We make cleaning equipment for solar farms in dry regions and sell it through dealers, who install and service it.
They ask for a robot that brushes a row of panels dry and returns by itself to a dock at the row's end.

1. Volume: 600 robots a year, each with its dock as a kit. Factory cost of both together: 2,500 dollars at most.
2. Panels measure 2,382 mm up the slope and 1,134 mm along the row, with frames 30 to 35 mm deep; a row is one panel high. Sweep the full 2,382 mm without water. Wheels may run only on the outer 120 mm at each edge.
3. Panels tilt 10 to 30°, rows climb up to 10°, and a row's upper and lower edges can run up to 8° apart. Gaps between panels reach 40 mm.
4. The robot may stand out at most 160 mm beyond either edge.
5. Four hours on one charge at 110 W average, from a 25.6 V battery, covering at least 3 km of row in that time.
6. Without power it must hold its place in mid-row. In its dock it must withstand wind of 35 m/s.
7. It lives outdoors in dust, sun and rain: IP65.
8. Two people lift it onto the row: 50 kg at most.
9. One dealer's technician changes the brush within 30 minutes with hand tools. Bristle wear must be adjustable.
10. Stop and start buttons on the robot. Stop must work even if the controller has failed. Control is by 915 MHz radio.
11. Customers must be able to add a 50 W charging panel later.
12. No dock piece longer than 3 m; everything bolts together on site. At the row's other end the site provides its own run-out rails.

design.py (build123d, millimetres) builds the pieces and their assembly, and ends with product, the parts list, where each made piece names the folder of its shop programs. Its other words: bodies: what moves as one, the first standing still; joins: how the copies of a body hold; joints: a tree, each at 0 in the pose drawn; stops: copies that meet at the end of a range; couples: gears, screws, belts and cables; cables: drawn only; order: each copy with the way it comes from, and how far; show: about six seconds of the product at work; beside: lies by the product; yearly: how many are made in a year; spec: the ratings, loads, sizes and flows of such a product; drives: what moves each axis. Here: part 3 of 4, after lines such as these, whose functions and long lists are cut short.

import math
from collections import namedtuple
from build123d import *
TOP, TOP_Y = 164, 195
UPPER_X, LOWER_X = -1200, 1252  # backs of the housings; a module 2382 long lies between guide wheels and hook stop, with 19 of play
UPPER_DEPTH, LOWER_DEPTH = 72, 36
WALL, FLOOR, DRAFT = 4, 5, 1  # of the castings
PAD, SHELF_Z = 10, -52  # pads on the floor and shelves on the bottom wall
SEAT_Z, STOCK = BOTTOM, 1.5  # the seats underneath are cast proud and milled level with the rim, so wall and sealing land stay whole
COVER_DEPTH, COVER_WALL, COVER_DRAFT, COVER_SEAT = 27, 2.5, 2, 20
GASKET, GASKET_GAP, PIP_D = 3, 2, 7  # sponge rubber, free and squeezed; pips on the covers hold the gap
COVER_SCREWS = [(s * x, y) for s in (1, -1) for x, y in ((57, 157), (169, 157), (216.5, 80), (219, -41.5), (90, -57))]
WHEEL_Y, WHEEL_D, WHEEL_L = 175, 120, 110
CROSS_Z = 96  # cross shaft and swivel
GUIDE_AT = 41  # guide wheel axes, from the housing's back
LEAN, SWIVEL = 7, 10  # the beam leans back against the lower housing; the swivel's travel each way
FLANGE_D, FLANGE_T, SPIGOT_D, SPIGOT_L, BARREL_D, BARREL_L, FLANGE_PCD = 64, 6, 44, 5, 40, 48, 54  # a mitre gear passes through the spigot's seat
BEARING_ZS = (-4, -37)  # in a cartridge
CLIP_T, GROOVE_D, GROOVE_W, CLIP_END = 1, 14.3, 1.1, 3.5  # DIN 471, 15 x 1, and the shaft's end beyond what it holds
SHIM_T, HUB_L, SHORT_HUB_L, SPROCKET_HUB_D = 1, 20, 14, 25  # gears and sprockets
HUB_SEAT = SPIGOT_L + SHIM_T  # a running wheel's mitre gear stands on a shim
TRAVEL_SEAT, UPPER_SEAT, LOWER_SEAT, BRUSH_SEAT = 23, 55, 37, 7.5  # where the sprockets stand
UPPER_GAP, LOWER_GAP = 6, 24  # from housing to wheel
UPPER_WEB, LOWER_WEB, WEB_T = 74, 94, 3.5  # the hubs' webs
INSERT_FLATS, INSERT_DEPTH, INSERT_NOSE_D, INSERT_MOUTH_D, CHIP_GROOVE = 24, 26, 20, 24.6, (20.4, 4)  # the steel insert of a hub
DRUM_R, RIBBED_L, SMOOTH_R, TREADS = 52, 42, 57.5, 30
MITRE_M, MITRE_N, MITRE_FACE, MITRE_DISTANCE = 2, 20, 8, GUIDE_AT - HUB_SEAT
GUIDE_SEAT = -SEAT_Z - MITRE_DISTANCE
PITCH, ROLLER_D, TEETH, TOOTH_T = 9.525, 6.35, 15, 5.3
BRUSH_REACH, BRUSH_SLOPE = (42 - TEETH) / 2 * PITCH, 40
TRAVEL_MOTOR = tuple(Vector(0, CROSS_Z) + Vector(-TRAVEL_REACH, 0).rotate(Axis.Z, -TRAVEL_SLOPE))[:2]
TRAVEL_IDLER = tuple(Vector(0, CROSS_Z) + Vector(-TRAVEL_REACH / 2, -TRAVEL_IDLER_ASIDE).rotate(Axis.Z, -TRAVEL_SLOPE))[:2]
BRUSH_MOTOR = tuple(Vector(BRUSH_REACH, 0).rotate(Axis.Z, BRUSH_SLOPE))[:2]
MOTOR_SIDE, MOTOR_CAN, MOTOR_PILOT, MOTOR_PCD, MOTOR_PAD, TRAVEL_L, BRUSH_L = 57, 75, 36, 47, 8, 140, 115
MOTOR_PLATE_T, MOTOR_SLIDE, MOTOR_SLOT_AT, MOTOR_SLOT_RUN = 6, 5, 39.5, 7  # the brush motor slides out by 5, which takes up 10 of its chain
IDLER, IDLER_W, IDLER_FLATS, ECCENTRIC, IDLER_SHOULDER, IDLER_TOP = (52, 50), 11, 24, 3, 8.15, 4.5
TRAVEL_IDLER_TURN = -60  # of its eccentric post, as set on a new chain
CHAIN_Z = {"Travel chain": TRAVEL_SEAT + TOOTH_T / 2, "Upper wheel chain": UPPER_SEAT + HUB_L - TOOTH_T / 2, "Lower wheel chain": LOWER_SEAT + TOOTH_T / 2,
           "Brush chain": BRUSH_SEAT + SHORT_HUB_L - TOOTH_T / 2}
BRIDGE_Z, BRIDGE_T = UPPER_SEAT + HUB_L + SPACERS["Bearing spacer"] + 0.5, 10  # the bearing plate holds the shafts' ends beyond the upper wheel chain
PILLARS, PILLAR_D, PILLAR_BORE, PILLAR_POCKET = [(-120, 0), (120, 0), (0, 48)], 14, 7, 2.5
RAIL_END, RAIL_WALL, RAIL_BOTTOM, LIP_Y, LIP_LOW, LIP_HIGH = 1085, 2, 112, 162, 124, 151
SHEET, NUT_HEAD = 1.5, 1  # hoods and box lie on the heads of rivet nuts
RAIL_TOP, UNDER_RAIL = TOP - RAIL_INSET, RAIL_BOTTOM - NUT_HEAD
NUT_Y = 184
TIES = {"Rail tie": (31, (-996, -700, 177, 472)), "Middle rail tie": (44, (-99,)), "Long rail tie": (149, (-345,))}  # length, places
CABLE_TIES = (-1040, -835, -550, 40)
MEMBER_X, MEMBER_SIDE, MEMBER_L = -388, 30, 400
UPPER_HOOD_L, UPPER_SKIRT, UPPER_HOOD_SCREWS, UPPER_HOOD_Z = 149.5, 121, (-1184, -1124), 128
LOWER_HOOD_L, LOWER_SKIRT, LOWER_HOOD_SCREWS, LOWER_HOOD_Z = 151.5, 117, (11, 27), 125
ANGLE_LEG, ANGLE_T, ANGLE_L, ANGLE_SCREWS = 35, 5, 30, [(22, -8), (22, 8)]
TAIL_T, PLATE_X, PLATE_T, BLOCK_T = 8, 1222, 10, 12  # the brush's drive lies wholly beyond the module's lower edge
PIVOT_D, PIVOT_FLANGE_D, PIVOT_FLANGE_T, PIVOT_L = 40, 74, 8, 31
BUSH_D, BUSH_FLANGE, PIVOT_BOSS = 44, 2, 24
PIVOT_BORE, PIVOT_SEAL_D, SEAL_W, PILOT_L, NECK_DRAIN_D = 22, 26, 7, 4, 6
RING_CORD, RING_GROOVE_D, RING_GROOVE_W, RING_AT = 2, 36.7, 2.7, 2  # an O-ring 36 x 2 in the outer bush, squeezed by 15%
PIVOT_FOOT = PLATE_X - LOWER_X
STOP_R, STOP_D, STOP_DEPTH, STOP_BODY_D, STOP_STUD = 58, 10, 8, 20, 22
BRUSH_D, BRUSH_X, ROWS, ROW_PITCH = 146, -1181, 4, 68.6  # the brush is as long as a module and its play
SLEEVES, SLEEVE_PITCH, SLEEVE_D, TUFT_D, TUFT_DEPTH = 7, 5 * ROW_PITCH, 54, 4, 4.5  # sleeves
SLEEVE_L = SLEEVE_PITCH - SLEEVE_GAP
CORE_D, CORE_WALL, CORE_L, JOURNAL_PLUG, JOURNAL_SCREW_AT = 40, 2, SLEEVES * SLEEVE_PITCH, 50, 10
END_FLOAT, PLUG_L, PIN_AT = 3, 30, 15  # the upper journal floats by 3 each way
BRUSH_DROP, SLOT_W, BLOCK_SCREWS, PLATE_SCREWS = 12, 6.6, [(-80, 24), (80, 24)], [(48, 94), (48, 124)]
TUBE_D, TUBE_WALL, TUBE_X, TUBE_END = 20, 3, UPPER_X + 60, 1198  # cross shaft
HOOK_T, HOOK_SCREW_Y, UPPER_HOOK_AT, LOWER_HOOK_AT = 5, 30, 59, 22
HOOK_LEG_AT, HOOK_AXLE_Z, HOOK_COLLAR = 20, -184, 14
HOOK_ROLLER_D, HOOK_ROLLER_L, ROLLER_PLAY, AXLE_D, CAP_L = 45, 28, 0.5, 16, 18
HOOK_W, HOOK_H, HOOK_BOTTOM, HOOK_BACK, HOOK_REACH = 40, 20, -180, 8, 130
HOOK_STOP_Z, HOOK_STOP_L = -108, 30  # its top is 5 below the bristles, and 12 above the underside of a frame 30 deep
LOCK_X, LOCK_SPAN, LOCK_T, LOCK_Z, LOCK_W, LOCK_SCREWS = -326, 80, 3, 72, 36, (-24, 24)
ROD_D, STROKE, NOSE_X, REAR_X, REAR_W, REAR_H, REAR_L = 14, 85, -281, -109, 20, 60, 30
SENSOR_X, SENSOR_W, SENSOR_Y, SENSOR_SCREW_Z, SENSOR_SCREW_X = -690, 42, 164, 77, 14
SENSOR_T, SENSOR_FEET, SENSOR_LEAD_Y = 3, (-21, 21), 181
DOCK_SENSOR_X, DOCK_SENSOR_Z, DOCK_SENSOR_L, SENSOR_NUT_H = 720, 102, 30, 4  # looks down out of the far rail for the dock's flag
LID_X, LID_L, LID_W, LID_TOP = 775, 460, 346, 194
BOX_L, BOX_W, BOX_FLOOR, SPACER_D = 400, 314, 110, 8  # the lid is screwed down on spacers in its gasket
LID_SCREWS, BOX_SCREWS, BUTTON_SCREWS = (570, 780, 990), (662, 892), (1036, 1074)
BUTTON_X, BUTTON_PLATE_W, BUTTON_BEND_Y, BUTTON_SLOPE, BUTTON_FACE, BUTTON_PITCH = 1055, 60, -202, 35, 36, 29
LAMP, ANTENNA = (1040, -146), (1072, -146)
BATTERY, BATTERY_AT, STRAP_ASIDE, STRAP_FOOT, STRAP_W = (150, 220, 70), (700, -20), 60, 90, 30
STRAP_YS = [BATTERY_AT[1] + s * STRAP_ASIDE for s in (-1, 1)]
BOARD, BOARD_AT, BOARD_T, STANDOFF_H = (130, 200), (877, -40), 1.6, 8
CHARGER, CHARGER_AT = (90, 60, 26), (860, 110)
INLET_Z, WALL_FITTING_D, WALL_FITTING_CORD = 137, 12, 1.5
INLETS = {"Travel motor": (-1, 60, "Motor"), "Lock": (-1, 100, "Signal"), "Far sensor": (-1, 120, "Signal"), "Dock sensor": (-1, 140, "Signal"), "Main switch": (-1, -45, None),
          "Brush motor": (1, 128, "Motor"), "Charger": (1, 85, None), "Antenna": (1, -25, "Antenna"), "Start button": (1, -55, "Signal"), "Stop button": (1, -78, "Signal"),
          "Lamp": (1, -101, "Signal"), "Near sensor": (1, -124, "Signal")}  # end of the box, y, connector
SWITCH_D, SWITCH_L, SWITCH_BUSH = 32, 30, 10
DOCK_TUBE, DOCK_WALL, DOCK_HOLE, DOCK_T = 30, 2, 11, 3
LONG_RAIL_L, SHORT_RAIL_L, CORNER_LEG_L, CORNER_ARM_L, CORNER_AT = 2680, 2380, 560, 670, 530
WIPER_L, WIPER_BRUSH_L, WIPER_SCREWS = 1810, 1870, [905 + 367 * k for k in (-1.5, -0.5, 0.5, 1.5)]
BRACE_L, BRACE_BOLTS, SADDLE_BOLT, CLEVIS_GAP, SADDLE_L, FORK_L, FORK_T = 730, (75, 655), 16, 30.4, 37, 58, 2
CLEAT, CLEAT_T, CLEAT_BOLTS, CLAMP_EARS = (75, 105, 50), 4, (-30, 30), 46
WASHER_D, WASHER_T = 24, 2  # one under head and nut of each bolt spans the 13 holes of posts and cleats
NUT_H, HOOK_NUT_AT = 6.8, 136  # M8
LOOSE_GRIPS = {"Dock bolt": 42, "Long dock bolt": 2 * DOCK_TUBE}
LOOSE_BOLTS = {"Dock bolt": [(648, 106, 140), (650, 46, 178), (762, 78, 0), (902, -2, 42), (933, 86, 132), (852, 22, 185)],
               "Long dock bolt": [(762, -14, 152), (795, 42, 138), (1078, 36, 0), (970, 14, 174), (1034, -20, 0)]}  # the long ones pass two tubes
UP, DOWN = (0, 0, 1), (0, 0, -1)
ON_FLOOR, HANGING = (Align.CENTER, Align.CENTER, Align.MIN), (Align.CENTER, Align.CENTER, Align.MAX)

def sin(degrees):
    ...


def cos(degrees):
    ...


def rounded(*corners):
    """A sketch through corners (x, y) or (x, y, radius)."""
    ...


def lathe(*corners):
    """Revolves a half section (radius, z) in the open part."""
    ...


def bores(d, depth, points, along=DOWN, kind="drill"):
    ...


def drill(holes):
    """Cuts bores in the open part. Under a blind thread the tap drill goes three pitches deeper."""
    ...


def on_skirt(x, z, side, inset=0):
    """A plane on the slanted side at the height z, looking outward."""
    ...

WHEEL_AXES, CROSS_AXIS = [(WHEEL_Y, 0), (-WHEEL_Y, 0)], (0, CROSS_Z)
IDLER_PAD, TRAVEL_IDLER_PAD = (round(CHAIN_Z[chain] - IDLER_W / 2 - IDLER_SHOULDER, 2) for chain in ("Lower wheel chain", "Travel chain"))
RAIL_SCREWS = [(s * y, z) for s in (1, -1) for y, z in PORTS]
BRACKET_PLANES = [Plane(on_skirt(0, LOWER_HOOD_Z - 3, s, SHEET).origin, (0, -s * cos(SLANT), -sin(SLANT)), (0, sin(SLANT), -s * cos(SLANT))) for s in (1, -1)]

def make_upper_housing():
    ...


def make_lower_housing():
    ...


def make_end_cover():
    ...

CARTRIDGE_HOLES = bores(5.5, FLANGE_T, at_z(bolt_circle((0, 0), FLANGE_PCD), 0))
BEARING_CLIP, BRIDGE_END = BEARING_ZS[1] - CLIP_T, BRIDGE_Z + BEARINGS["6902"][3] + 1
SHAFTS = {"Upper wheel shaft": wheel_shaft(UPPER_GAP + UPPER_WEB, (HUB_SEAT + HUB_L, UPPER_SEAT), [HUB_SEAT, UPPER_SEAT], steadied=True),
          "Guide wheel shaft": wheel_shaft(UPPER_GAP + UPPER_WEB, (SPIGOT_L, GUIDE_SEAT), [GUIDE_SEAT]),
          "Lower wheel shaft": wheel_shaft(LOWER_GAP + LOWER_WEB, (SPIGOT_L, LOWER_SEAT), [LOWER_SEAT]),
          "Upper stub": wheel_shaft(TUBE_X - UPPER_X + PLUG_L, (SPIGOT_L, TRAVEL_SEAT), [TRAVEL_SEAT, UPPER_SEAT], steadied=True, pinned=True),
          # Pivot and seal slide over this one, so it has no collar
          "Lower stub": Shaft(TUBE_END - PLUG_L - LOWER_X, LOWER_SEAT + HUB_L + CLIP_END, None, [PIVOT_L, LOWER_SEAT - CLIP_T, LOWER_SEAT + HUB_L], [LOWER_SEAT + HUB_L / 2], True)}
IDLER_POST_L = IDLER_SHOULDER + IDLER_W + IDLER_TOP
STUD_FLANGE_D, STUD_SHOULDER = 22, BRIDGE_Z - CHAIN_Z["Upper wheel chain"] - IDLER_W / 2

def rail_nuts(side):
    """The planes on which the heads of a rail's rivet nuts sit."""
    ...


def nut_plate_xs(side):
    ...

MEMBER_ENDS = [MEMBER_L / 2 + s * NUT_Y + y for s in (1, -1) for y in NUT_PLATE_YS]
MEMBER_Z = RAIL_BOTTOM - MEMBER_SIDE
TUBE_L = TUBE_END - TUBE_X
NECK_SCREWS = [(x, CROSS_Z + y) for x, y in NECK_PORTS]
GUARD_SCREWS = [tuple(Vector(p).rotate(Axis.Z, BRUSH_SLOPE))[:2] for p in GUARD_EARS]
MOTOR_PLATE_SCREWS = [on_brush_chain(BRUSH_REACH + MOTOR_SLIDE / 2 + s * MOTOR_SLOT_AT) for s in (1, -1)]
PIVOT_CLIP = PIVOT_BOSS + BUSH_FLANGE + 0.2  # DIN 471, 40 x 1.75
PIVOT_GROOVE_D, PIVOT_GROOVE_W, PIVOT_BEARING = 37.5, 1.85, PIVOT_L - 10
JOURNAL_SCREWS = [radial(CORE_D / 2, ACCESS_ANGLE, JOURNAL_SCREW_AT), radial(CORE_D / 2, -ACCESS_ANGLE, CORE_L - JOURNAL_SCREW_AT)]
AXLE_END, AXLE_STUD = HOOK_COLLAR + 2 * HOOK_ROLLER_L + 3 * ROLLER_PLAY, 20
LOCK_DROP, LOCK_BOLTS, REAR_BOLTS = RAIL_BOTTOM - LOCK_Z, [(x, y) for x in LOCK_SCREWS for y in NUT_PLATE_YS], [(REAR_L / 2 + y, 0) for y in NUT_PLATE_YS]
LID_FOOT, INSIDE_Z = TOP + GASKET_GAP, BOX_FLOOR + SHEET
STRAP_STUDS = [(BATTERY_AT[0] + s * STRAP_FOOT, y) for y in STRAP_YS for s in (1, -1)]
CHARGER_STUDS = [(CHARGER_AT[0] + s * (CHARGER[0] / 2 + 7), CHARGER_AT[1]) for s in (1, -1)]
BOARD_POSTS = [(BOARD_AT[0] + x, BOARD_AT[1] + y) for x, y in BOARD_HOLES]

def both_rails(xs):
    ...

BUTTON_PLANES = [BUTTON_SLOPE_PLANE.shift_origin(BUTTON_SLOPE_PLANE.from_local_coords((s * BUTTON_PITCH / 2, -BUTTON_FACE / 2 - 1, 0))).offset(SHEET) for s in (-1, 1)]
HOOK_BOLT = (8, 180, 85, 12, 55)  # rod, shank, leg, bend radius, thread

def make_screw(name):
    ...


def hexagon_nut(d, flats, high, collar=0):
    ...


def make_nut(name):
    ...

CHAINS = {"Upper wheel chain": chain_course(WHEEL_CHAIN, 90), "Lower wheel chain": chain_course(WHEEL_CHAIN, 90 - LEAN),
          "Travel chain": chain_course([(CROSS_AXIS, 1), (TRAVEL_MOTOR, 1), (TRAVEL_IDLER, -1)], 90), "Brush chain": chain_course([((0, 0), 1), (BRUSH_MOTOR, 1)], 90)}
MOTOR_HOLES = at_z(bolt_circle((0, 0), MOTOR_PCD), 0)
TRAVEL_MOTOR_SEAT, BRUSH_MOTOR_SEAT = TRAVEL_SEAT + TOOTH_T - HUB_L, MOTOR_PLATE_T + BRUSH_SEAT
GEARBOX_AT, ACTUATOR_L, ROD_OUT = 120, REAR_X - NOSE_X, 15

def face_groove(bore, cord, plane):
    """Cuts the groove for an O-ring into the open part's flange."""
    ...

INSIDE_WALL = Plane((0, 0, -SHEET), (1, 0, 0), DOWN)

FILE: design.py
def wall_socket(c):
    """z = 0 is the wall's outer face."""
    r = c.thread / 2
    with BuildPart() as socket:
        with BuildSketch(Plane.XY.offset(-SHEET)):
            RegularPolygon(c.flats / 2 + 1, 6, major_radius=False)
        extrude(amount=-3)
        lathe((0, -c.behind), (r, -c.behind), (r, c.barrel - 0.5), (r - 0.5, c.barrel), (0, c.barrel))
        face_groove(c.thread, c.cord, INSIDE_WALL)
    return socket.part


def socket_nut(c):
    return hexagon_nut(c.thread, c.flats, c.nut_h)


def lead_plug(c):
    """Screwed home on its socket's barrel."""
    r, mouth = c.plug_d / 2, c.nut_h + 1.5
    grip = (c.barrel + 2 * c.reach) / 3
    with BuildPart() as plug:
        lathe((c.thread / 2, mouth), (r, mouth), (r, c.barrel + 4), (0.9 * r, c.barrel + 4), (0.9 * r, grip), (0.55 * r, c.reach), (0, c.reach), (0, c.barrel), (c.thread / 2, c.barrel))
    return plug.part


def make_main_switch():
    with BuildPart() as switch:
        lathe((0, -SWITCH_L), (SWITCH_D / 2, -SWITCH_L, 2), (SWITCH_D / 2, -SHEET), (6, -SHEET), (6, SWITCH_BUSH), (3.05, SWITCH_BUSH), (3.05, 0), (0, 0))
        face_groove(WALL_FITTING_D, WALL_FITTING_CORD, INSIDE_WALL)
    return switch.part


def make_main_switch_knob():
    with BuildPart() as knob:
        Cylinder(3, SWITCH_BUSH + 1, align=ON_FLOOR)
        with BuildSketch(Plane.XY.offset(SWITCH_BUSH + 0.5)):
            SlotOverall(28, 8)
        extrude(amount=14)
    return knob.part


def make_panel_socket():
    with BuildPart() as socket:
        with BuildSketch():
            RegularPolygon(9, 6, major_radius=False)
        extrude(amount=4)
        lathe((0, -8), (6, -8), (6, 4), (7.5, 4), (7.5, 16, 1.5), (0, 16))
        face_groove(WALL_FITTING_D, WALL_FITTING_CORD, Plane.XY)
    return socket.part


def make_battery():
    with BuildPart() as battery:
        Box(*BATTERY, align=ON_FLOOR)
        fillet(battery.edges(), 4)
    return battery.part


def make_charger():
    with BuildPart() as charger:
        Box(*CHARGER, align=ON_FLOOR)
        Box(CHARGER[0] + 28, 20, 2, align=ON_FLOOR)
        drill(bores(5.5, 2, [(x - CHARGER_AT[0], 0, 2) for x, _ in CHARGER_STUDS]))
    return charger.part


def make_cable_tie():
    with BuildPart() as tie:
        with BuildSketch(Plane.YZ):
            add(rounded((LIP_Y - 1, RAIL_BOTTOM - 1, 3), (177.5, RAIL_BOTTOM - 1, 1.5), (177.5, 135, 7), (LIP_Y - 1, 135, 7)))
            add(rounded((LIP_Y, RAIL_BOTTOM, 2), (176.5, RAIL_BOTTOM, 0.5), (176.5, 134, 6), (LIP_Y, 134, 6)), mode=Mode.SUBTRACT)
            with Locations((LIP_Y - 3, 116)):
                Rectangle(4.5, 6)
        extrude(amount=1.8, both=True)
    return tie.part


GUIDE_BOTTOM = SEAT_Z - UPPER_GAP - WHEEL_L
UPPER_HEIGHT = (CROSS_Z - GUIDE_BOTTOM) * cos(LEAN) + (WHEEL_Y + SMOOTH_R - 1) * sin(LEAN)
TILT = math.degrees(math.atan((UPPER_HEIGHT - CROSS_Z + HOOK_BOTTOM) / (LOWER_X + HOOK_BACK - UPPER_X + GUIDE_AT + 5)))
SWIVEL_AXIS = Pos(0, 0, (CROSS_Z - HOOK_BOTTOM) * cos(TILT) + (LOWER_X + HOOK_BACK) * sin(TILT)) * Rot(0, TILT, 0)
BEAM = SWIVEL_AXIS * Rot(-LEAN, 0, 0) * Pos(0, 0, -CROSS_Z)
LOWER_END = SWIVEL_AXIS * Pos(0, 0, -CROSS_Z)
UPPER = BEAM * Plane((UPPER_X, 0, 0), (0, -1, 0), (-1, 0, 0)).location
LOWER = LOWER_END * Plane.YZ.offset(LOWER_X).location
PLATE = BEAM * Plane.YZ.offset(PLATE_X).location
KIT = Pos(-220, -968, 0) * Rot(0, 0, 1)
FLIP = Rot(180, 0, 0)

# ---- Assembly: each copy is placed, given to its body and put in its turn
# Screws without a lock nut go in with thread locker, which also shuts the housings' through threads. Cartridges, travel motor and rail ends
# are bedded on flange sealant, and chains and gears are greased. None of the three is a piece
PLACES, BODIES, JOINS, JOINTS, COUPLES, ORDER = {}, {"frame": []}, [], [], [], []


def point(place, local=(0, 0, 0)):
    return [round(v, 3) for v in (place * Pos(local)).position]


def way(place, local=UP):
    return [round(v, 6) for v in (place * Pos(local)).position - place.position]


def copy(piece, place, body="frame", join=None):
    PLACES.setdefault(piece, []).append(place)
    name = f"{piece}-{len(PLACES[piece])}"
    BODIES.setdefault(body, []).append(name)
    if join:
        JOINS.append([name, *join])
    return name


def put(steps, names, place, *moves):
    """A step; the moves lead from its place outward, in the axes of place."""
    if len(moves) == 1:
        steps.append({"put": names, "from": way(place, tuple(Vector(moves[0]).normalized())), "travel": Vector(moves[0]).length})
    else:
        steps.append({"put": names, "path": [way(place, move) for move in moves]} if moves else {"put": names})


def fit(steps, piece, place, *moves, body="frame", join=None):
    name = copy(piece, place, body, join)
    put(steps, [name], place, *moves)
    return name


def screw(steps, piece, place, body="frame", travel=60):
    return fit(steps, piece, place, (0, 0, travel), body=body)


def group(name, steps, into, place, *moves):
    ORDER.append({"group": name, "steps": steps})
    put(into, ["@" + name], place, *moves)


def hinge(body, on, place, axis, **more):
    JOINTS.append({"name": body, "type": "hinge", "on": on, "moves": body, "at": point(place), "axis": axis, **more})


ALONG = way(BEAM, (1, 0, 0))


def fit_bearing(steps, number, place, travel, housing, on, shaft, body):
    rings = [copy(f"Bearing {number} outer ring", place, on, (housing, "press")), copy(f"Bearing {number} inner ring", place, body, shaft and (shaft, "press"))]
    put(steps, rings, place, (0, 0, travel))


def fit_clip(steps, spin, z, body, travel=100):
    fit(steps, "Circlip", spin * Pos(0, 0, z), (0, 0, travel), body=body)


def fit_key(steps, spin, z, shaft, body, piece="Key", enclosed=False):
    # Tight in a keyway P9, which is drawn at its nominal width
    fit(steps, piece, spin * Pos(0, 0, z), *([(3.5, 0, 0), (0, 0, 100)] if enclosed else [(20, 0, 0)]), body=body, join=(shaft, "press"))


def fit_cartridge(steps, place, turn, kind, on, body):
    """Stacks a cartridge on its shaft's collar from the outer end, a guide wheel's mitre gear from the inner end, and screws it on. Gives the shaft's name and place, and its mitre gear if it has one."""
    aside, spin, gear = [], place * Rot(0, 0, turn), None
    shaft, housing = fit(aside, kind, spin, body=body), copy("Cartridge", place, on)
    fit_key(aside, spin, SHAFTS[kind].keys[0], shaft, body)
    if kind == "Upper wheel shaft":
        gear = fit(aside, "Mitre gear", spin * Pos(0, 0, HUB_SEAT), (0, 0, -120), body=body)
        fit(aside, "Shim", spin * Pos(0, 0, SPIGOT_L), (0, 0, -100), body=body)
    fit_bearing(aside, "6002", place * Pos(0, 0, BEARING_ZS[0]), -140, housing, on, shaft, body)
    put(aside, [housing], place, (0, 0, -140))
    fit_bearing(aside, "6002", place * Pos(0, 0, BEARING_ZS[1]), -100, housing, on, shaft, body)
    fit_clip(aside, spin, BEARING_CLIP, body, -100)
    fit(aside, "Shaft seal", place * Pos(0, 0, -BARREL_L), (0, 0, -100), body=on, join=(housing, "press"))
    if kind == "Guide wheel shaft":
        gear = fit(aside, "Mitre gear", spin * Pos(0, 0, GUIDE_SEAT), (0, 0, 50), body=body)
        fit_clip(aside, spin, GUIDE_SEAT + HUB_L, body)
    group("cartridge of the " + body, aside, steps, place, (0, 0, -150))
    for hole in CARTRIDGE_HOLES:
        screw(steps, "Cartridge screw", place * Pos(*hole.at[:2], -FLANGE_T) * FLIP, on)
    return shaft, spin, gear

def fit_end_screw(steps, place, body):
    fit(steps, "End washer", place, (0, 0, 50), body=body)
    screw(steps, "End screw", place * Pos(0, 0, 1.6), body)


def fit_wheel(steps, end, shaft, spin, body):
    gap, web = (UPPER_GAP, UPPER_WEB) if end == "Upper" else (LOWER_GAP, LOWER_WEB)
    fit_key(steps, spin, 12 - gap - web, shaft, body)
    aside, place = [], spin * Pos(0, 0, -gap) * FLIP
    insert = fit(aside, "Hub insert", place * Pos(0, 0, web - INSERT_DEPTH), body=body)
    hub = fit(aside, end + " hub", place, (0, 0, 120), body=body, join=(insert, "overmould"))
    fit(aside, end + " tyre", place, (0, 0, -120), body=body, join=(hub, "overmould"))
    group(body, aside, steps, place, (0, 0, 120))
    fit_end_screw(steps, place * Pos(0, 0, web + WEB_T), body)


def fit_chain(steps, kind, place, on, driver, driven):
    """driver and each of driven: (joint, sprocket)."""
    chain = copy(kind, place * Pos(0, 0, CHAIN_Z[kind]), on)
    steps.append({"put": [chain], "in_place": "wound"})  # closed by a connecting link, drawn like the others
    COUPLES.extend({"follows": joint, "drive": driver[0], "between": [wheel, driver[1]], "belt": chain, **({"crossed": True, "ratio": -1} if "idler" in joint else {"ratio": 1})} for joint, wheel in driven)


def fit_idler(steps, seat, toward, chain, on, body):
    """seat: the idler's shoulder; toward: 1 if its pin points outward from the housing's back, or -1."""
    middle = seat * Pos(0, 0, toward * IDLER_W / 2)
    idler = copy("Idler", middle * Rot(0, 0, CHAINS[chain][1][-1]) * Pos(0, 0, -TOOTH_T / 2), body)
    put(steps, [idler, copy("Idler inner ring", middle * Pos(0, 0, -IDLER_W / 2), on)], seat, (0, 0, 50 * toward))
    fit_clip(steps, middle * Rot(90 - 90 * toward, 0, 0), IDLER_W / 2, on, 50)
    hinge(body, on, middle, ALONG)
    return body, idler


def fit_idler_post(steps, foot, turn, chain, on, body):
    post = foot * Rot(0, 0, turn)
    fit(steps, "Short idler post", post, (0, 0, 100), body=on)
    idler = fit_idler(steps, foot * Pos(0, 0, IDLER_SHOULDER), 1, chain, on, body)
    screw(steps, "Lower idler screw" if on == "lower end" else "Travel idler screw", post * Pos(-ECCENTRIC, 0, IDLER_POST_L), on, 100)
    return idler


def fit_sprocket(steps, spin, seat, body, teeth_outward=False, piece="Sprocket", length=HUB_L):
    place = spin * Pos(0, 0, seat + length) * FLIP if teeth_outward else spin * Pos(0, 0, seat)
    name = copy(piece, place, body)
    put(steps, [name], spin, (0, 0, 100))
    return body, name


def fit_motor(steps, name, place, spin, wall, joint):
    case, shaft = copy(name, place), copy(name + " shaft", spin, joint)
    put(steps, [case, shaft], place, (0, 0, -60))
    for x, y, _ in MOTOR_HOLES:
        screw(steps, name + " screw", place * Pos(x, y, wall))
    hinge(joint, "frame", place, ALONG)
    return shaft


def fit_cover(steps, housing, depth, on):
    fit(steps, "Cover gasket", housing * Pos(0, 0, depth + (GASKET_GAP - GASKET) / 2), (0, 0, 60), body=on)
    fit(steps, "End cover", housing * Pos(0, 0, depth + GASKET_GAP), (0, 0, 60), body=on)
    for p in COVER_SCREWS:
        screw(steps, "Cover screw", housing * Pos(*p, depth + GASKET_GAP + COVER_SEAT), on)


def under_housing(housing, x, z, drop=0):
    """On the milled seat under a housing, looking down."""
    return housing * Plane((x, SEAT_Z - drop, z), (1, 0, 0), (0, -1, 0)).location


def assemble_beam():
    fit(ORDER, "Upper housing", UPPER)
    for side, piece in ((-1, "Near rail"), (1, "Far rail")):
        aside = []
        rail = fit(aside, piece, BEAM)
        for x in nut_plate_xs(side):
            fit(aside, "Nut plate", BEAM * Pos(x, side * NUT_Y, RAIL_BOTTOM + RAIL_WALL), (0, 0, 11), (0, -60 * side, 0), join=(rail, "weld"))
        for tie, (_, xs) in TIES.items():
            for x in xs:
                fit(aside, tie, BEAM * Plane((x, side * LIP_Y, (RAIL_TOP + RAIL_BOTTOM) / 2), (1, 0, 0), (0, -side, 0)).location, (0, 0, 20), join=(rail, "weld"))
        for plane in rail_nuts(side):
            fit(aside, "Rivet nut", BEAM * plane.location, (0, 0, 20), join=(rail, "stake"))
        group(piece.lower(), aside, ORDER, BEAM, (40, 0, 0))
    for p in RAIL_SCREWS:
        screw(ORDER, "Rail screw", UPPER * Pos(*p, FLOOR), travel=120)
    member = BEAM * Pos(MEMBER_X, -MEMBER_L / 2, MEMBER_Z) * Rot(0, 0, 90)
    name = fit(ORDER, "Cross member", member, (0, 0, -60))
    for x in MEMBER_ENDS:
        screw(ORDER, "Frame screw", member * Pos(x, 0, MEMBER_SIDE - 2) * FLIP)
    fit(ORDER, "Shaft bush", BEAM * Plane.YZ.offset(MEMBER_X + MEMBER_SIDE / 2).location * Pos(*CROSS_AXIS), (0, 0, 50), join=(name, "snap"))


def assemble_travel_motor():
    stub, spin, _ = fit_cartridge(ORDER, UPPER * Pos(*CROSS_AXIS), 90, "Upper stub", "frame", "cross shaft")
    hinge("cross shaft", "frame", spin, ALONG)
    driven = fit_sprocket(ORDER, spin, TRAVEL_SEAT, "cross shaft")
    motor = UPPER * Pos(*TRAVEL_MOTOR)
    turned = motor * Rot(0, 0, CHAINS["Travel chain"][1][1])
    shaft = fit_motor(ORDER, "Travel motor", motor, turned, MOTOR_PAD, "travel")
    fit_key(ORDER, turned, TRAVEL_MOTOR_SEAT + HUB_L / 2, shaft, "travel", enclosed=True)
    driver = fit_sprocket(ORDER, turned, TRAVEL_MOTOR_SEAT, "travel", True)
    fit_end_screw(ORDER, turned * Pos(0, 0, TRAVEL_MOTOR_SEAT + HUB_L), "travel")
    idler = fit_idler_post(ORDER, UPPER * Pos(*TRAVEL_IDLER, TRAVEL_IDLER_PAD), TRAVEL_IDLER_TURN, "Travel chain", "frame", "travel idler")
    fit_chain(ORDER, "Travel chain", UPPER, "frame", driver, [driven, idler])
    fit(ORDER, "Sprocket spacer", spin * Pos(0, 0, TRAVEL_SEAT + HUB_L), (0, 0, 100), body="cross shaft")
    return "cross shaft", stub, spin


def assemble_upper_drive():
    gaps, shafts, wheels = CHAINS["Upper wheel chain"][1], [assemble_travel_motor()], []
    for side, x, turn in (("far", -WHEEL_Y, gaps[1]), ("near", WHEEL_Y, gaps[2])):
        wheel, guide = f"upper {side} wheel", f"{side} guide wheel"
        shaft, spin, first = fit_cartridge(ORDER, UPPER * Pos(x, 0), turn, "Upper wheel shaft", "frame", wheel)
        hinge(wheel, "frame", spin, ALONG)
        seat = UPPER * Plane((x, SEAT_Z, GUIDE_AT), DOWN, (0, 1, 0)).location
        upright, turned, second = fit_cartridge(ORDER, seat, 180 / MITRE_N - turn, "Guide wheel shaft", "frame", guide)
        hinge(guide, "frame", seat, way(seat))
        COUPLES.append({"follows": guide, "drive": wheel, "ratio": 1, "between": [second, first]})
        fit_wheel(ORDER, "Upper", upright, turned, guide)
        fit_wheel(ORDER, "Upper", shaft, spin, wheel)
        shafts.append((wheel, shaft, spin))
    aside, bridge = [], UPPER * Pos(0, 0, BRIDGE_Z)
    plate = fit(aside, "Bearing plate", bridge)
    for joint, shaft, spin in shafts:
        fit_key(ORDER, spin, UPPER_SEAT + HUB_L / 2, shaft, joint, enclosed=True)
        wheels.append(fit_sprocket(ORDER, spin, UPPER_SEAT, joint, True))
        fit(ORDER, "Bearing spacer", spin * Pos(0, 0, UPPER_SEAT + HUB_L), (0, 0, 50), body=joint)
        fit_bearing(aside, "6902", spin * Pos(0, 0, BRIDGE_Z), -40, plate, "frame", None, joint)
    fit(aside, "Idler stud", bridge * Pos(*IDLER) * FLIP, (0, 0, 40))
    fit(aside, "Idler washer", bridge * Pos(*IDLER, BRIDGE_T), (0, 0, 20))
    screw(aside, "Upper idler screw", bridge * Pos(*IDLER, BRIDGE_T + 1.6))
    idler = fit_idler(aside, bridge * Pos(*IDLER, -STUD_SHOULDER), -1, "Upper wheel chain", "frame", "upper idler")
    for p in PILLARS:
        fit(ORDER, "Pillar", UPPER * Pos(*p, PAD), (0, 0, 100))
    group("bearing plate", aside, ORDER, bridge, (0, 0, 60))
    for p in PILLARS:
        screw(ORDER, "Pillar screw", bridge * Pos(*p, BRIDGE_T), travel=110)
    fit_chain(ORDER, "Upper wheel chain", UPPER, "frame", wheels[0], [*wheels[1:], idler])
    fit_cover(ORDER, UPPER, UPPER_DEPTH, "frame")


def along_beam(x, z=0):
    """z along the beam, x up."""
    return BEAM * Plane((x, 0, z), UP, (1, 0, 0)).location


def assemble_cross_shaft():
    aside, tube = [], along_beam(TUBE_X, CROSS_Z)
    name = fit(aside, "Cross tube", tube, body="cross shaft")
    fit(aside, "Lower stub", along_beam(LOWER_X, CROSS_Z), (0, 0, 50), body="cross shaft")
    for steps, z in ((aside, TUBE_L - PLUG_L + PIN_AT), (ORDER, PLUG_L - PIN_AT)):
        if steps is ORDER:
            group("cross shaft", aside, ORDER, tube, (0, 0, 2400))
        fit(steps, "Shaft pin", tube * Pos(0, 0, z) * Rot(0, 90, 0), (0, 0, 100), body="cross shaft", join=(name, "press"))


def assemble_tail():
    aside, tail, pivot = [], BEAM * Plane.YZ.offset(RAIL_END).location, BEAM * Plane.YZ.offset(LOWER_X).location * Pos(*CROSS_AXIS)
    fit(aside, "Swivel plate", PLATE * Pos(0, 0, -TAIL_T))
    fit(aside, "Stop post", PLATE * Pos(-STOP_R, CROSS_Z), (0, 0, 40))
    screw(aside, "Axle nut", PLATE * Pos(-STOP_R, CROSS_Z, -TAIL_T) * FLIP)
    fit(aside, "Neck", tail * Pos(*CROSS_AXIS, TAIL_T), (0, 0, -30))
    sealed = []
    name = fit(sealed, "Pivot", pivot)
    fit(sealed, "Pivot seal", pivot * Pos(0, 0, PIVOT_FOOT - PILOT_L), (0, 0, -30), join=(name, "press"))
    fit(sealed, "Swivel O-ring", pivot * Pos(0, 0, RING_AT), (0, 0, 50))
    group("pivot", sealed, aside, pivot, (0, 0, 30))
    fit(aside, "Tail plate", tail, (0, 0, -30))
    for p in NECK_SCREWS:
        screw(aside, "Pivot screw", PLATE * Pos(*p, PIVOT_FLANGE_T), travel=100)
        screw(aside, "Tail screw", tail * Pos(*p) * FLIP)
    group("tail", aside, ORDER, PLATE, (0, 0, 260))
    for p in RAIL_SCREWS:
        screw(ORDER, "Tail screw", tail * Pos(*p, TAIL_T))
    fit_bearing(ORDER, "6002", pivot * Pos(0, 0, PIVOT_BEARING), 60, name, "frame", "Lower stub-1", "cross shaft")
    fit_clip(ORDER, along_beam(LOWER_X, CROSS_Z), PIVOT_L, "cross shaft")


def clamp_slot(steps, piece, place, travel=40):
    fit(steps, "Slot washer", place, (0, 0, travel))
    screw(steps, piece, place * Pos(0, 0, 1.6), travel=travel)


def fit_brush_sprocket(steps, spin, shaft, body):
    fit_key(steps, spin, BRUSH_SEAT + SHORT_HUB_L / 2, shaft, body, "Short key", enclosed=True)
    sprocket = fit_sprocket(steps, spin, BRUSH_SEAT, body, True, "Short sprocket", SHORT_HUB_L)
    fit_clip(steps, spin, BRUSH_SEAT + SHORT_HUB_L, body)
    return sprocket


def assemble_brush():
    aside, core = [], along_beam(BRUSH_X)
    name = fit(aside, "Brush core", core, body="brush")
    for k in range(SLEEVES):
        middle, tufted = core * Pos(0, 0, SLEEVE_PITCH * (k + 0.5)), []
        place = middle * Rot(180 * (k == SLEEVES - 1), 0, 0) * Pos(0, 0, -SLEEVE_L / 2)  # the last one is turned round
        sleeve = fit(tufted, "Brush sleeve", place, body="brush")
        tufted.append({"put": [copy("Tufts", place, "brush", (sleeve, "press"))], "in_place": "tied"})
        group(f"sleeve {k + 1}", tufted, aside, core, (0, 0, CORE_L + 60 - k * SLEEVE_PITCH))
        fit(aside, "Sleeve pin", middle * Rot(0, 90, 0), (0, 0, 100), body="brush", join=(name, "press"))
    for piece, place, plane in zip(("Upper journal", "Lower journal"), (core * FLIP, core * Pos(0, 0, CORE_L)), JOURNAL_SCREWS):
        fit(aside, piece, place, (0, 0, 70), body="brush", join=(name, "glue"))
        screw(aside, "Journal screw", core * plane.location, "brush", 80)
    drive, sliding, axis = [], [], PLATE * Pos(*BRUSH_MOTOR)
    face, spin = axis * Pos(0, 0, -MOTOR_PLATE_T) * Rot(0, 0, BRUSH_SLOPE - 90), axis * Rot(0, 0, CHAINS["Brush chain"][1][1])
    fit(sliding, "Motor plate", face)
    shaft = fit_motor(sliding, "Brush motor", face, spin * Pos(0, 0, -MOTOR_PLATE_T), MOTOR_PLATE_T, "brush drive")
    fit_bearing(drive, "6804", PLATE, -40, fit(drive, "Brush plate", PLATE), "frame", "Lower journal-1", "brush")
    group("brush motor", sliding, drive, PLATE, (0, 0, -60))
    for p in MOTOR_PLATE_SCREWS:
        clamp_slot(drive, "Motor plate screw", PLATE * Pos(*p, -MOTOR_PLATE_T) * FLIP, 150)
    driver = fit_brush_sprocket(drive, spin, shaft, "brush drive")
    group("brush plate", drive, aside, PLATE, (0, 0, 160))
    driven = fit_brush_sprocket(aside, along_beam(PLATE_X), "Lower journal-1", "brush")
    fit_chain(aside, "Brush chain", PLATE, "frame", driver, [driven])
    fit(aside, "Chain guard", PLATE * Pos(0, 0, PLATE_T) * Rot(0, 0, BRUSH_SLOPE), (0, 0, 60))
    for p in GUARD_SCREWS:
        screw(aside, "Small screw", PLATE * Pos(*p, PLATE_T + 2.5))
    pressed, block = [], UPPER * Pos(0, 0, -BLOCK_T)
    fit_bearing(pressed, "6804", block, -40, fit(pressed, "Bearing block", block), "frame", None, "brush")
    group("bearing block", pressed, aside, block, (0, 0, 40))
    group("brush", aside, ORDER, BEAM, (0, 0, -300))
    for p in BLOCK_SCREWS:
        clamp_slot(ORDER, "Block screw", block * Pos(*p) * FLIP)
    for p in PLATE_SCREWS:
        clamp_slot(ORDER, "Plate screw", PLATE * Pos(*p, -TAIL_T) * FLIP)
    hinge("brush", "frame", core * Pos(0, 0, CORE_L / 2), ALONG)


def assemble_lower_end():
    """Gives the shaft and place of each wheel, which go on after the brush."""
    aside, on, gaps, shafts = [], "lower end", CHAINS["Lower wheel chain"][1], []
    housing, stub = fit(aside, "Lower housing", LOWER, body=on), along_beam(LOWER_X, CROSS_Z)
    for place in (LOWER * Pos(*CROSS_AXIS) * FLIP, LOWER * Pos(*CROSS_AXIS, PIVOT_BOSS)):
        fit(aside, "Swivel bush", place, (0, 0, 40), body=on, join=(housing, "press"))
    for side, x, turn in (("near", -WHEEL_Y, gaps[1]), ("far", WHEEL_Y, gaps[2])):
        wheel = f"lower {side} wheel"
        shaft, spin, _ = fit_cartridge(aside, LOWER * Pos(x, 0), turn, "Lower wheel shaft", on, wheel)
        hinge(wheel, on, spin, ALONG)
        shafts.append((shaft, spin, wheel))
    for piece, plane in zip(("Far hood bracket", "Near hood bracket"), BRACKET_PLANES):
        place = LOWER_END * Pos(LOWER_X, 0, 0) * plane.location
        fit(aside, piece, place, (0, 40, 0), body=on)
        for x, z in ANGLE_SCREWS:
            screw(aside, "Small screw", place * Pos(x, ANGLE_T, z) * Rot(-90, 0, 0), on)
    group(on, aside, ORDER, LOWER, (0, 0, 220))
    fit(ORDER, "Swivel circlip", BEAM * Plane.YZ.offset(LOWER_X).location * Pos(*CROSS_AXIS, PIVOT_CLIP), (0, 0, 60))
    hinge(on, "frame", LOWER * Pos(*CROSS_AXIS, PIVOT_BOSS / 2), ALONG, name="swivel", range=[-SWIVEL - LEAN, SWIVEL - LEAN], holds_by="load")
    fit_clip(ORDER, stub, LOWER_SEAT - CLIP_T, "cross shaft")
    fit_key(ORDER, stub, LOWER_SEAT + HUB_L / 2, "Lower stub-1", "cross shaft")
    wheels = []
    for _, spin, joint in [(None, stub, "cross shaft"), *shafts]:
        wheels.append(fit_sprocket(ORDER, spin, LOWER_SEAT, joint))
        fit_clip(ORDER, spin, LOWER_SEAT + HUB_L, joint)
    idler = fit_idler_post(ORDER, LOWER * Pos(*IDLER, IDLER_PAD), 0, "Lower wheel chain", on, "lower idler")
    fit_chain(ORDER, "Lower wheel chain", LOWER, on, wheels[0], [*wheels[1:], idler])
    fit_cover(ORDER, LOWER, LOWER_DEPTH, on)
    return shafts


def assemble_lower_hook():
    hook, on, corner = [], "lower end", LOWER_END * Pos(LOWER_X + HOOK_BACK, 0, HOOK_BOTTOM)
    plate = fit(hook, "Hook plate", under_housing(LOWER, 0, LOWER_HOOK_AT), body=on)
    leg = fit(hook, "Hook leg", corner * Rot(0, -90, 0), (-30, 0, 0), body=on, join=(plate, "weld"))
    fit(hook, "Hook arm", corner * Rot(0, 0, 180), (30, 0, 0), body=on, join=(leg, "weld"))
    fit(hook, "Hook stop", corner * Pos(-HOOK_H, 0, HOOK_STOP_Z - HOOK_BOTTOM) * Rot(0, -90, 0), (0, 0, 30), body=on, join=(leg, "weld"))
    group("lower hook", hook, ORDER, LOWER_END, (0, 0, -40))
    for s in (1, -1):
        screw(ORDER, "Hook screw", under_housing(LOWER, s * HOOK_SCREW_Y, LOWER_HOOK_AT, HOOK_T), on)


def assemble_fittings():
    aside, axle = [], UPPER * Pos(0, HOOK_AXLE_Z, HOOK_LEG_AT) * FLIP
    fit(aside, "Upper hook", UPPER)
    fit(aside, "Roller axle", axle, (0, 0, 40))
    fit(aside, "Axle nut", axle * Pos(0, 0, -HOOK_T) * FLIP, (0, 0, 40))
    for k, body in enumerate(("outer hook roller", "inner hook roller")):
        place = axle * Pos(0, 0, HOOK_COLLAR + ROLLER_PLAY + k * (HOOK_ROLLER_L + ROLLER_PLAY))
        fit(aside, "Hook roller", place, (0, 0, 70), body=body)
        hinge(body, "frame", place * Pos(0, 0, HOOK_ROLLER_L / 2), ALONG)
    fit(aside, "Axle cap", axle * Pos(0, 0, AXLE_END), (0, 0, 30))
    screw(aside, "Axle screw", axle * Pos(0, 0, AXLE_END + CAP_L))
    group("upper hook", aside, ORDER, BEAM, (0, 0, -60))
    for s in (1, -1):
        screw(ORDER, "Hook screw", under_housing(UPPER, s * HOOK_SCREW_Y, UPPER_HOOK_AT, HOOK_T))
    aside, lock = [], BEAM * Pos(LOCK_X, NUT_Y, RAIL_BOTTOM)
    bracket = fit(aside, "Lock bracket", lock)
    for s in (1, -1):
        fit(aside, "Lock bush", lock * Pos(s * (LOCK_SPAN / 2 - LOCK_T), 0, -LOCK_DROP) * Rot(0, -90 * s, 0), (0, 0, 20), join=(bracket, "snap"))
    group("lock bracket", aside, ORDER, lock, (0, 0, -60))
    for p in LOCK_BOLTS:
        screw(ORDER, "Frame screw", lock * Pos(*p, -LOCK_T) * FLIP, travel=80)
    actuator, rear = BEAM * Pos(NOSE_X, NUT_Y, LOCK_Z), BEAM * Pos(REAR_X + REAR_W / 2, NUT_Y - REAR_L / 2, RAIL_BOTTOM - REAR_H) * Rot(0, 0, 90)
    put(ORDER, [*[copy("Actuator " + part, actuator) for part in ("case", "nose", "gearbox")], copy("Actuator rod", actuator, "lock pin")], actuator, (20, 0, 0), (0, 100, 0))
    JOINTS.append({"name": "lock", "type": "slide", "on": "frame", "moves": "lock pin", "at": point(actuator), "axis": way(BEAM, (-1, 0, 0)), "range": [0, STROKE]})
    fit(ORDER, "Actuator bracket", rear, (0, 0, -70))
    for p in REAR_BOLTS:
        screw(ORDER, "Frame screw", rear * Pos(*p, REAR_H - 2) * FLIP, travel=90)
    screw(ORDER, "Actuator screw", actuator * Pos(ACTUATOR_L + 2, 0, 0) * Rot(0, 90, 0))
    for turn in (180, 0):
        aside, place = [], BEAM * Pos(SENSOR_X, 0, 0) * Rot(0, 0, turn)
        fit(aside, "Sensor bracket", place * Pos(0, 0, UNDER_RAIL))
        group(f"sensor bracket {turn // 180 + 1}", aside, ORDER, place, (0, 0, -30), (0, 100, 0))
        for x in SENSOR_FEET:
            screw(ORDER, "Frame screw", place * Pos(x, NUT_Y, UNDER_RAIL - SENSOR_T) * FLIP)
        ORDER.append({"put": [copy("Sensor grommet", place * Pos(0, SENSOR_LEAD_Y, UNDER_RAIL - SENSOR_T))], "in_place": "threaded"})
        fit(ORDER, "Edge sensor", place * Pos(0, SENSOR_Y, SENSOR_SCREW_Z), (0, 80, 0))
        for s in (1, -1):
            screw(ORDER, "Sensor screw", place * Pos(s * SENSOR_SCREW_X, SENSOR_Y + 20, SENSOR_SCREW_Z) * Rot(-90, 0, 0))
            screw(ORDER, "Sensor nut", place * Pos(s * SENSOR_SCREW_X, SENSOR_Y - SENSOR_T, SENSOR_SCREW_Z) * Rot(90, 0, 0), travel=15)
    seat = BEAM * Pos(DOCK_SENSOR_X, NUT_Y, RAIL_BOTTOM)
    fit(ORDER, "Dock sensor", seat * Pos(0, 0, DOCK_SENSOR_Z - RAIL_BOTTOM), (0, 0, -40))
    fit(ORDER, "Dock sensor nut", seat * Pos(0, 0, RAIL_WALL), (0, 0, 20), (0, -60, 0))
    screw(ORDER, "Dock sensor nut", seat * FLIP, travel=20)
    for x in CABLE_TIES:
        ORDER.append({"put": [copy("Cable tie", BEAM * Pos(x, 0, 0), join=("Far rail-1", "tie"))], "in_place": "tied"})


def inlet_place(name):
    end, y, _ = INLETS[name]
    return BEAM * Plane((LID_X + end * BOX_L / 2, y, INLET_Z), (0, 1, 0), (end, 0, 0)).location


def assemble_control_box():
    aside, lid, board_z = [], BEAM * Pos(LID_X, 0, 0), BOX_FLOOR + STANDOFF_H
    box = fit(aside, "Control box", lid)
    aside.append({"put": [copy("Box seams", lid, join=(box, "glue"))], "in_place": "poured"})
    for piece, points in (("Stud", STRAP_STUDS + CHARGER_STUDS), ("Standoff", BOARD_POSTS)):
        for p in points:
            fit(aside, piece, BEAM * Pos(*p, BOX_FLOOR), (0, 0, -20), join=(box, "press"))  # clinched; the head that sinks into the sheet is left out
    fit(aside, "Socket O-ring", inlet_place("Charger"), (0, 0, 20))
    screw(aside, "Panel socket", inlet_place("Charger"), travel=20)
    screw(aside, "Gland nut M12", inlet_place("Charger") * Pos(0, 0, -SHEET) * FLIP, travel=15)
    wall = inlet_place("Main switch")
    fit(aside, "Socket O-ring", wall * INSIDE_WALL.location, (0, 0, 20))
    fit(aside, "Main switch", wall, (0, 0, -30))
    screw(aside, "Gland nut M12", wall, travel=15)
    fit(aside, "Main switch knob", wall, (0, 0, 20), body="main switch")
    hinge("main switch", "frame", wall, way(wall), range=[0, 90], holds_by=["Main switch-1", "Main switch knob-1"])
    plugged = {name: kind for name, (_, _, kind) in INLETS.items() if kind}
    for name, kind in plugged.items():
        fit(aside, kind + " O-ring", inlet_place(name) * INSIDE_WALL.location, (0, 0, 20))
        fit(aside, kind + " socket", inlet_place(name), (0, 0, -20))
        screw(aside, kind + " socket nut", inlet_place(name), travel=20)
    fit(aside, "Controller board", BEAM * Pos(*BOARD_AT, board_z), (0, 0, 70))
    for p in BOARD_POSTS:
        screw(aside, "Board screw", BEAM * Pos(*p, board_z + BOARD_T))
    fit(aside, "Charger", BEAM * Pos(*CHARGER_AT, INSIDE_Z), (0, 0, 70))
    for y in STRAP_YS:
        fit(aside, "Battery pad", BEAM * Pos(BATTERY_AT[0], y, INSIDE_Z + GASKET_GAP / 2), (0, 0, 70), join=(box, "glue"))
    fit(aside, "Battery", BEAM * Pos(*BATTERY_AT, INSIDE_Z + GASKET_GAP), (0, 0, 70))
    for y, turn in zip(STRAP_YS, (180, 0)):
        fit(aside, "Battery strap", BEAM * Pos(BATTERY_AT[0], y, INSIDE_Z) * Rot(0, 0, turn), (0, 0, 90))
    for p in STRAP_STUDS + CHARGER_STUDS:
        screw(aside, "Stud nut", BEAM * Pos(*p, INSIDE_Z + (SHEET if p in STRAP_STUDS else 2)), travel=90)
    group("control box", aside, ORDER, lid, (0, 0, 100))
    for p in both_rails(BOX_SCREWS):
        screw(ORDER, "Pan screw", BEAM * Pos(*p, TOP))
    panel, plate = [], BEAM * Pos(BUTTON_X, 0, 0)
    fit(panel, "Button plate", plate)
    for plane, joint in zip(BUTTON_PLANES, ("stop button", "start button")):
        place, piece = plate * plane.location, joint.capitalize()
        put(panel, [copy(piece + " body", place), copy(piece, place, joint)], place, (0, 0, 40))
        screw(panel, "Button nut", place * Pos(0, 0, -SHEET) * FLIP, travel=30)
        JOINTS.append({"name": joint, "type": "slide", "on": "frame", "moves": joint, "at": point(place), "axis": way(place, DOWN), "range": [0, 1.5]})
    group("button plate", panel, ORDER, place, (0, 0, 40))
    for x in BUTTON_SCREWS:
        screw(ORDER, "Lid screw", BEAM * Pos(x, -NUT_Y, TOP + SHEET))
    for at, base, top, high in ((LAMP, "Lamp base", "Lamp dome", 11), (ANTENNA, "Antenna base", "Antenna", 23)):
        place = BEAM * Pos(*at, TOP + SHEET)
        put(ORDER, [copy(base, place), copy(top, place * Pos(0, 0, high))], place, (0, 0, 30))
        screw(ORDER, "Gland nut M12", place * Pos(0, 0, -2 * SHEET) * FLIP, travel=20)
    for name, kind in plugged.items():
        fit(ORDER, kind + " plug", inlet_place(name), *([(0, 0, 15), (0, -40, 0), (-260, 0, 0)] if kind == "Antenna" else [(0, 0, 45)]))
    fit(ORDER, "Lid gasket", lid * Pos(0, 0, TOP + (GASKET_GAP - GASKET) / 2), (0, 0, 60))
    for p in both_rails(LID_SCREWS):
        fit(ORDER, "Lid spacer", BEAM * Pos(*p, TOP), (0, 0, 20))
    aside = []
    name = fit(aside, "Lid", lid)
    aside.append({"put": [copy("Lid seams", lid, join=(name, "glue"))], "in_place": "poured"})
    group("lid", aside, ORDER, lid, (0, 0, 60))
    for p in both_rails(LID_SCREWS):
        screw(ORDER, "Lid screw", BEAM * Pos(*p, LID_FOOT + SHEET))
    fit(ORDER, "Upper hood", BEAM * Pos(UPPER_X + 0.5, 0, 0), (0, 0, 60))
    fit(ORDER, "Lower hood", LOWER_END * Pos(LOWER_X - 0.5 - LOWER_HOOD_L, 0, 0), (0, 0, 70), body="lower end")
    for side in (1, -1):
        for x in UPPER_HOOD_SCREWS:
            screw(ORDER, "Pan screw", BEAM * on_skirt(x, UPPER_HOOD_Z, side).location)
        for x in LOWER_HOOD_SCREWS:
            screw(ORDER, "Hood screw", LOWER_END * on_skirt(LOWER_X - x, LOWER_HOOD_Z, side).location, "lower end")


def lay(x, y, turn=0, z=0):
    return KIT * Pos(x, y, z) * Rot(0, 0, turn)


def bolt_and_nut(steps, bolt, nut, place, grip, under_head=None, under_nut=None):
    """place: on the work, which is grip thick. under_head and under_nut name washers."""
    head, back = place * Pos(0, 0, WASHER_T * bool(under_head)), place * Pos(0, 0, -grip) * FLIP
    if under_head:
        fit(steps, under_head, place, (0, 0, 30))
    screw(steps, bolt, head, travel=90)
    if under_nut:
        fit(steps, under_nut, back, (0, 0, 50))
    screw(steps, nut, back * Pos(0, 0, WASHER_T * bool(under_nut)), travel=50)


def lay_down(steps):
    """Lays what was put together aside on the floor. Gives its copies."""
    group(steps[0]["put"][0].lower(), steps, ORDER, KIT, (0, 0, 100))
    return [name for step in steps for name in step["put"]]


def lay_brace(place):
    """place: on the tube's axis, at the end with the clevis."""
    aside, lug, half, inside = [], [], DOCK_TUBE / 2, DOCK_TUBE / 2 - DOCK_WALL
    brace = fit(aside, "Brace", place * Pos(0, 0, -half))
    for x, turn in (*[(x, 0) for x in BRACE_BOLTS], (SADDLE_BOLT, 90)):  # sleeves keep the bolts from crushing the tube
        fit(aside, "Crush sleeve", place * Pos(x, 0, 0) * Rot(turn, 0, 0) * Pos(0, 0, -inside), (math.copysign(100, x - BRACE_L / 2), 0, 0))
    saddle = fit(lug, "Brace saddle", place * Pos(-2 * DOCK_T, 0, 0))
    fit(lug, "Brace fork", place * Pos(-2 * DOCK_T, 0, 0) * Rot(90, 0, 180), (20, 0, 0), join=(saddle, "weld"))  # spot welded back to back
    group("clevis of " + brace.lower(), lug, aside, place, (-50, 0, 0))
    bolt_and_nut(aside, "Brace bolt", "Nut M8", place * Pos(SADDLE_BOLT, CLEVIS_GAP / 2 + DOCK_T, 0) * Rot(-90, 0, 0), CLEVIS_GAP + 2 * DOCK_T)
    for x in BRACE_BOLTS:
        bolt_and_nut(aside, "Brace bolt", "Nut M8", place * Pos(x, 0, -half) * FLIP, DOCK_TUBE, under_nut="Dock washer")
    lay_down(aside)
    return brace

def lay_out_dock():
    """The dock comes as a kit, and is bolted to the rack on site. Gives what lies on the floor."""
    drop = (0, 0, 100)
    lying = [fit(ORDER, "Tape roll", Pos(*point(BEAM, (UPPER_X - GUIDE_AT, 14 - WHEEL_Y, GUIDE_BOTTOM))[:2]), (0, -150, 0))]
    lying += [fit(ORDER, "Dock post", lay(x, 1540), (0, 100, 0)) for x in (-790, 765)]
    for piece, places in {"Short dock rail": [(-1052, 527, 0.3)], "Long dock rail": [(-1108, 342, 0.75)], "Long dock angle": [(-1030, 231, 1)],
                          "Middle dock angle": [(-844, 318, 1.1)], "Short dock angle": [(265, 343, 0.75)], "Lock tab": [(390, 264, 0.8), (968, 274, 180.5)],
                          "Sensor flag": [(431, 32, 1)], "Cleat": [(480, -24, -87)], "Dock washer": [(953, -53, 0)],
                          "Slotted clip": [(677, 140, 0), (678, 10, -6), (846, 76, 12), (916, -22, 92)]}.items():
        lying += [fit(ORDER, piece, lay(*place), drop) for place in places]
    lying.append(fit(ORDER, "Short dock angle", lay(-844, 318, 1.1) * Pos(90, -DOCK_T - 3, DOCK_T), drop, join=("Middle dock angle-1", "rests")))
    lying.append(fit(ORDER, "Cleat", lay(480, -24, -87) * Pos(0, -8, CLEAT_T), drop, join=("Cleat-1", "rests")))
    for x, y in ((-1182, 131), (-1151, 72)):
        aside, place = [], lay(x, y, 87)
        leg = fit(aside, "Corner leg", place)
        fit(aside, "Corner arm", place * Pos(CORNER_AT, -DOCK_TUBE / 2, 0) * Rot(0, 0, -90), drop, join=(leg, "weld"))
        fit(aside, "Rivet nut", place * Pos(CORNER_AT, 0, DOCK_TUBE), (0, 0, 20), join=(leg, "stake"))
        screw(aside, "Corner screw", place * Pos(CORNER_AT, 0, DOCK_TUBE + NUT_HEAD))
        lying += lay_down(aside)
    aside, wiper = [], lay(-935, 417, 0.9)
    place = wiper * Pos((WIPER_L - WIPER_BRUSH_L) / 2, DOCK_TUBE / 2, 0)
    tube = fit(aside, "Wiper tube", wiper)
    holder = fit(aside, "Wiper holder", place, drop)
    fit(aside, "Strip brush", place, (WIPER_BRUSH_L + 20, 0, 0), join=(holder, "crimp"))  # the holder is pinched at both ends; the dents are left out
    for x in WIPER_SCREWS:
        fit(aside, "Rivet nut", wiper * Pos(x, -DOCK_TUBE / 2, DOCK_TUBE / 2) * Rot(90, 0, 0), (0, 0, 20), join=(tube, "stake"))
        screw(aside, "Wiper bolt", wiper * Pos(x, DOCK_TUBE / 2 + 2, DOCK_TUBE / 2) * Rot(-90, 0, 0))
    lying += lay_down(aside)
    lying.append(lay_brace(lay(-866, 146, 1.4, DOCK_TUBE / 2 + 5.3)))
    lying.append(lay_brace(lay(-176, 74, 181, DOCK_TUBE / 2 + 8.8) * Rot(0, 0.68, 0) * Rot(-90, 0, 0)))
    for place in (lay(312, 136, -98), lay(306, -14, -93)):
        aside = []
        fit(aside, "Cleat", place)
        for x in CLEAT_BOLTS:
            bolt_and_nut(aside, "Cleat bolt", "Nut M10", place * Pos(CLEAT[1] / 2 + x, -CLEAT_T, CLEAT[2] - 18) * Rot(90, 0, 0), CLEAT_T, under_head="Cleat washer")
        lying += lay_down(aside)[:1]
    clamps = ((lay(1030, 74, 0, 19) * Rot(-90, 0, 0), -CLAMP_EARS, 13.5, 49), (lay(1140, 50, -85), CLAMP_EARS, 0, DOCK_TUBE + DOCK_T / 2 - 5.3))
    for place, ear, slope, head in clamps:
        aside, bolt = [], place * Pos(ear, 0, DOCK_TUBE + DOCK_T / 2) * Rot(slope, 0, 0) * FLIP * Pos(0, 0, head) * Rot(0, 0, 180)
        fit(aside, "Tube clamp", place)
        bolt_and_nut(aside, "Long dock bolt" if slope else "Dock bolt", "Nut M8", bolt, head + DOCK_T / 2 + 3 * bool(slope), under_nut="Dock washer")
        clamp, shank, washer, nut = lay_down(aside)
        JOINS.append([washer, shank if slope else clamp, "rests"])
        lying += [clamp, shank, washer, nut]
    for x, y, turn, fitted in ((772, 140, 3, True), (757, 110, 1, False)):
        rise = WASHER_D / 2 - HOOK_BOLT[0] / 2 if fitted else 2.5
        aside, place = [], lay(x, y, turn, HOOK_BOLT[0] / 2) * Rot(0, -math.degrees(math.atan(rise / HOOK_NUT_AT)), 0)
        along = place * Plane((HOOK_NUT_AT, 0, 0), (0, 1, 0), (1, 0, 0)).location
        fit(aside, "Hook bolt", place)
        screw(aside, "Nut M8", along * Pos(0, 0, -NUT_H))
        if fitted:
            fit(aside, "Dock washer", along, (0, 0, 60))
            screw(aside, "Nut M8", along * Pos(0, 0, HOOK_BOLT[1] - HOOK_NUT_AT - NUT_H - 1))
        lying += lay_down(aside)
    for piece, places in LOOSE_BOLTS.items():
        for x, y, turn in places:
            aside, place = [], lay(x, y, turn, WASHER_D / 2) * Rot(0, 90, 0) * Rot(0, 0, 90)
            bolt_and_nut(aside, piece, "Nut M8", place, LOOSE_GRIPS[piece], "Dock washer", "Dock washer")
            first, shank, second, nut = lay_down(aside)
            JOINS.extend([shank, washer, "rests"] for washer in (first, second))
            lying += [first, shank, second, nut]
    return lying


assemble_beam()
assemble_upper_drive()
assemble_cross_shaft()
assemble_tail()
LOWER_SHAFTS = assemble_lower_end()
assemble_brush()
for lower_shaft in LOWER_SHAFTS:
    fit_wheel(ORDER, "Lower", *lower_shaft)
assemble_lower_hook()
assemble_fittings()
assemble_control_box()
DOCK = lay_out_dock()

SCREWS = {"Cartridge screw": "ISO4762 M5x16", "End screw": "ISO4762 M6x16", "Rail screw": "ISO4762 M6x20", "Tail screw": "ISO4762 M6x25", "Pivot screw": "ISO4762 M6x30",
          "Travel motor screw": "ISO4762 M5x16", "Brush motor screw": "ISO10642 M5x16", "Upper idler screw": "ISO4017 M8x25", "Lower idler screw": "ISO4762 M6x35",
          "Travel idler screw": "ISO4762 M6x35", "Pillar screw": "ISO4762 M6x90", "Motor plate screw": "ISO4762 M6x16",
          "Cover screw": "ISO4762 M4x30", "Frame screw": "ISO4762 M5x14", "Small screw": "ISO4762 M4x12", "Hook screw": "ISO4762 M6x16", "Actuator screw": "ISO4762 M6x12",
          "Sensor screw": "ISO7045 M4x30", "Board screw": "ISO7045 M3x5", "Pan screw": "ISO7045 M5x12", "Lid screw": "ISO7045 M5x16", "Hood screw": "ISO7045 M5x8",
          "Journal screw": "ISO4762 M5x12", "Block screw": "ISO4017 M6x25", "Plate screw": "ISO4017 M6x20",
          "Axle screw": "ISO4017 M8x30", "Corner screw": "ISO4017 M5x12", "Wiper bolt": "ISO4017 M5x45", "Brace bolt": "ISO4017 M8x50",
          "Cleat bolt": "ISO4017 M10x25", "Dock bolt": "ISO4017 M8x60", "Long dock bolt": "ISO4017 M8x80"}
NUTS = {"Axle nut": "ISO10511 M10", "Sensor nut": "ISO10511 M4", "Stud nut": "ISO10511 M5", "Nut M8": "ISO4032 M8", "Nut M10": "ISO4032 M10"}


def placed(piece, shape=None):
    shape = shape or (make_screw(SCREWS[piece]) if piece in SCREWS else make_nut(NUTS[piece]))
    return [place * shape for place in PLACES[piece]]


if __name__ == "__main__":
    assembly = Compound(children=[
        *placed("Upper housing", make_upper_housing()),  # Upper housing
        *placed("Lower housing", make_lower_housing()),  # Lower housing
        *placed("End cover", make_end_cover()),  # End cover
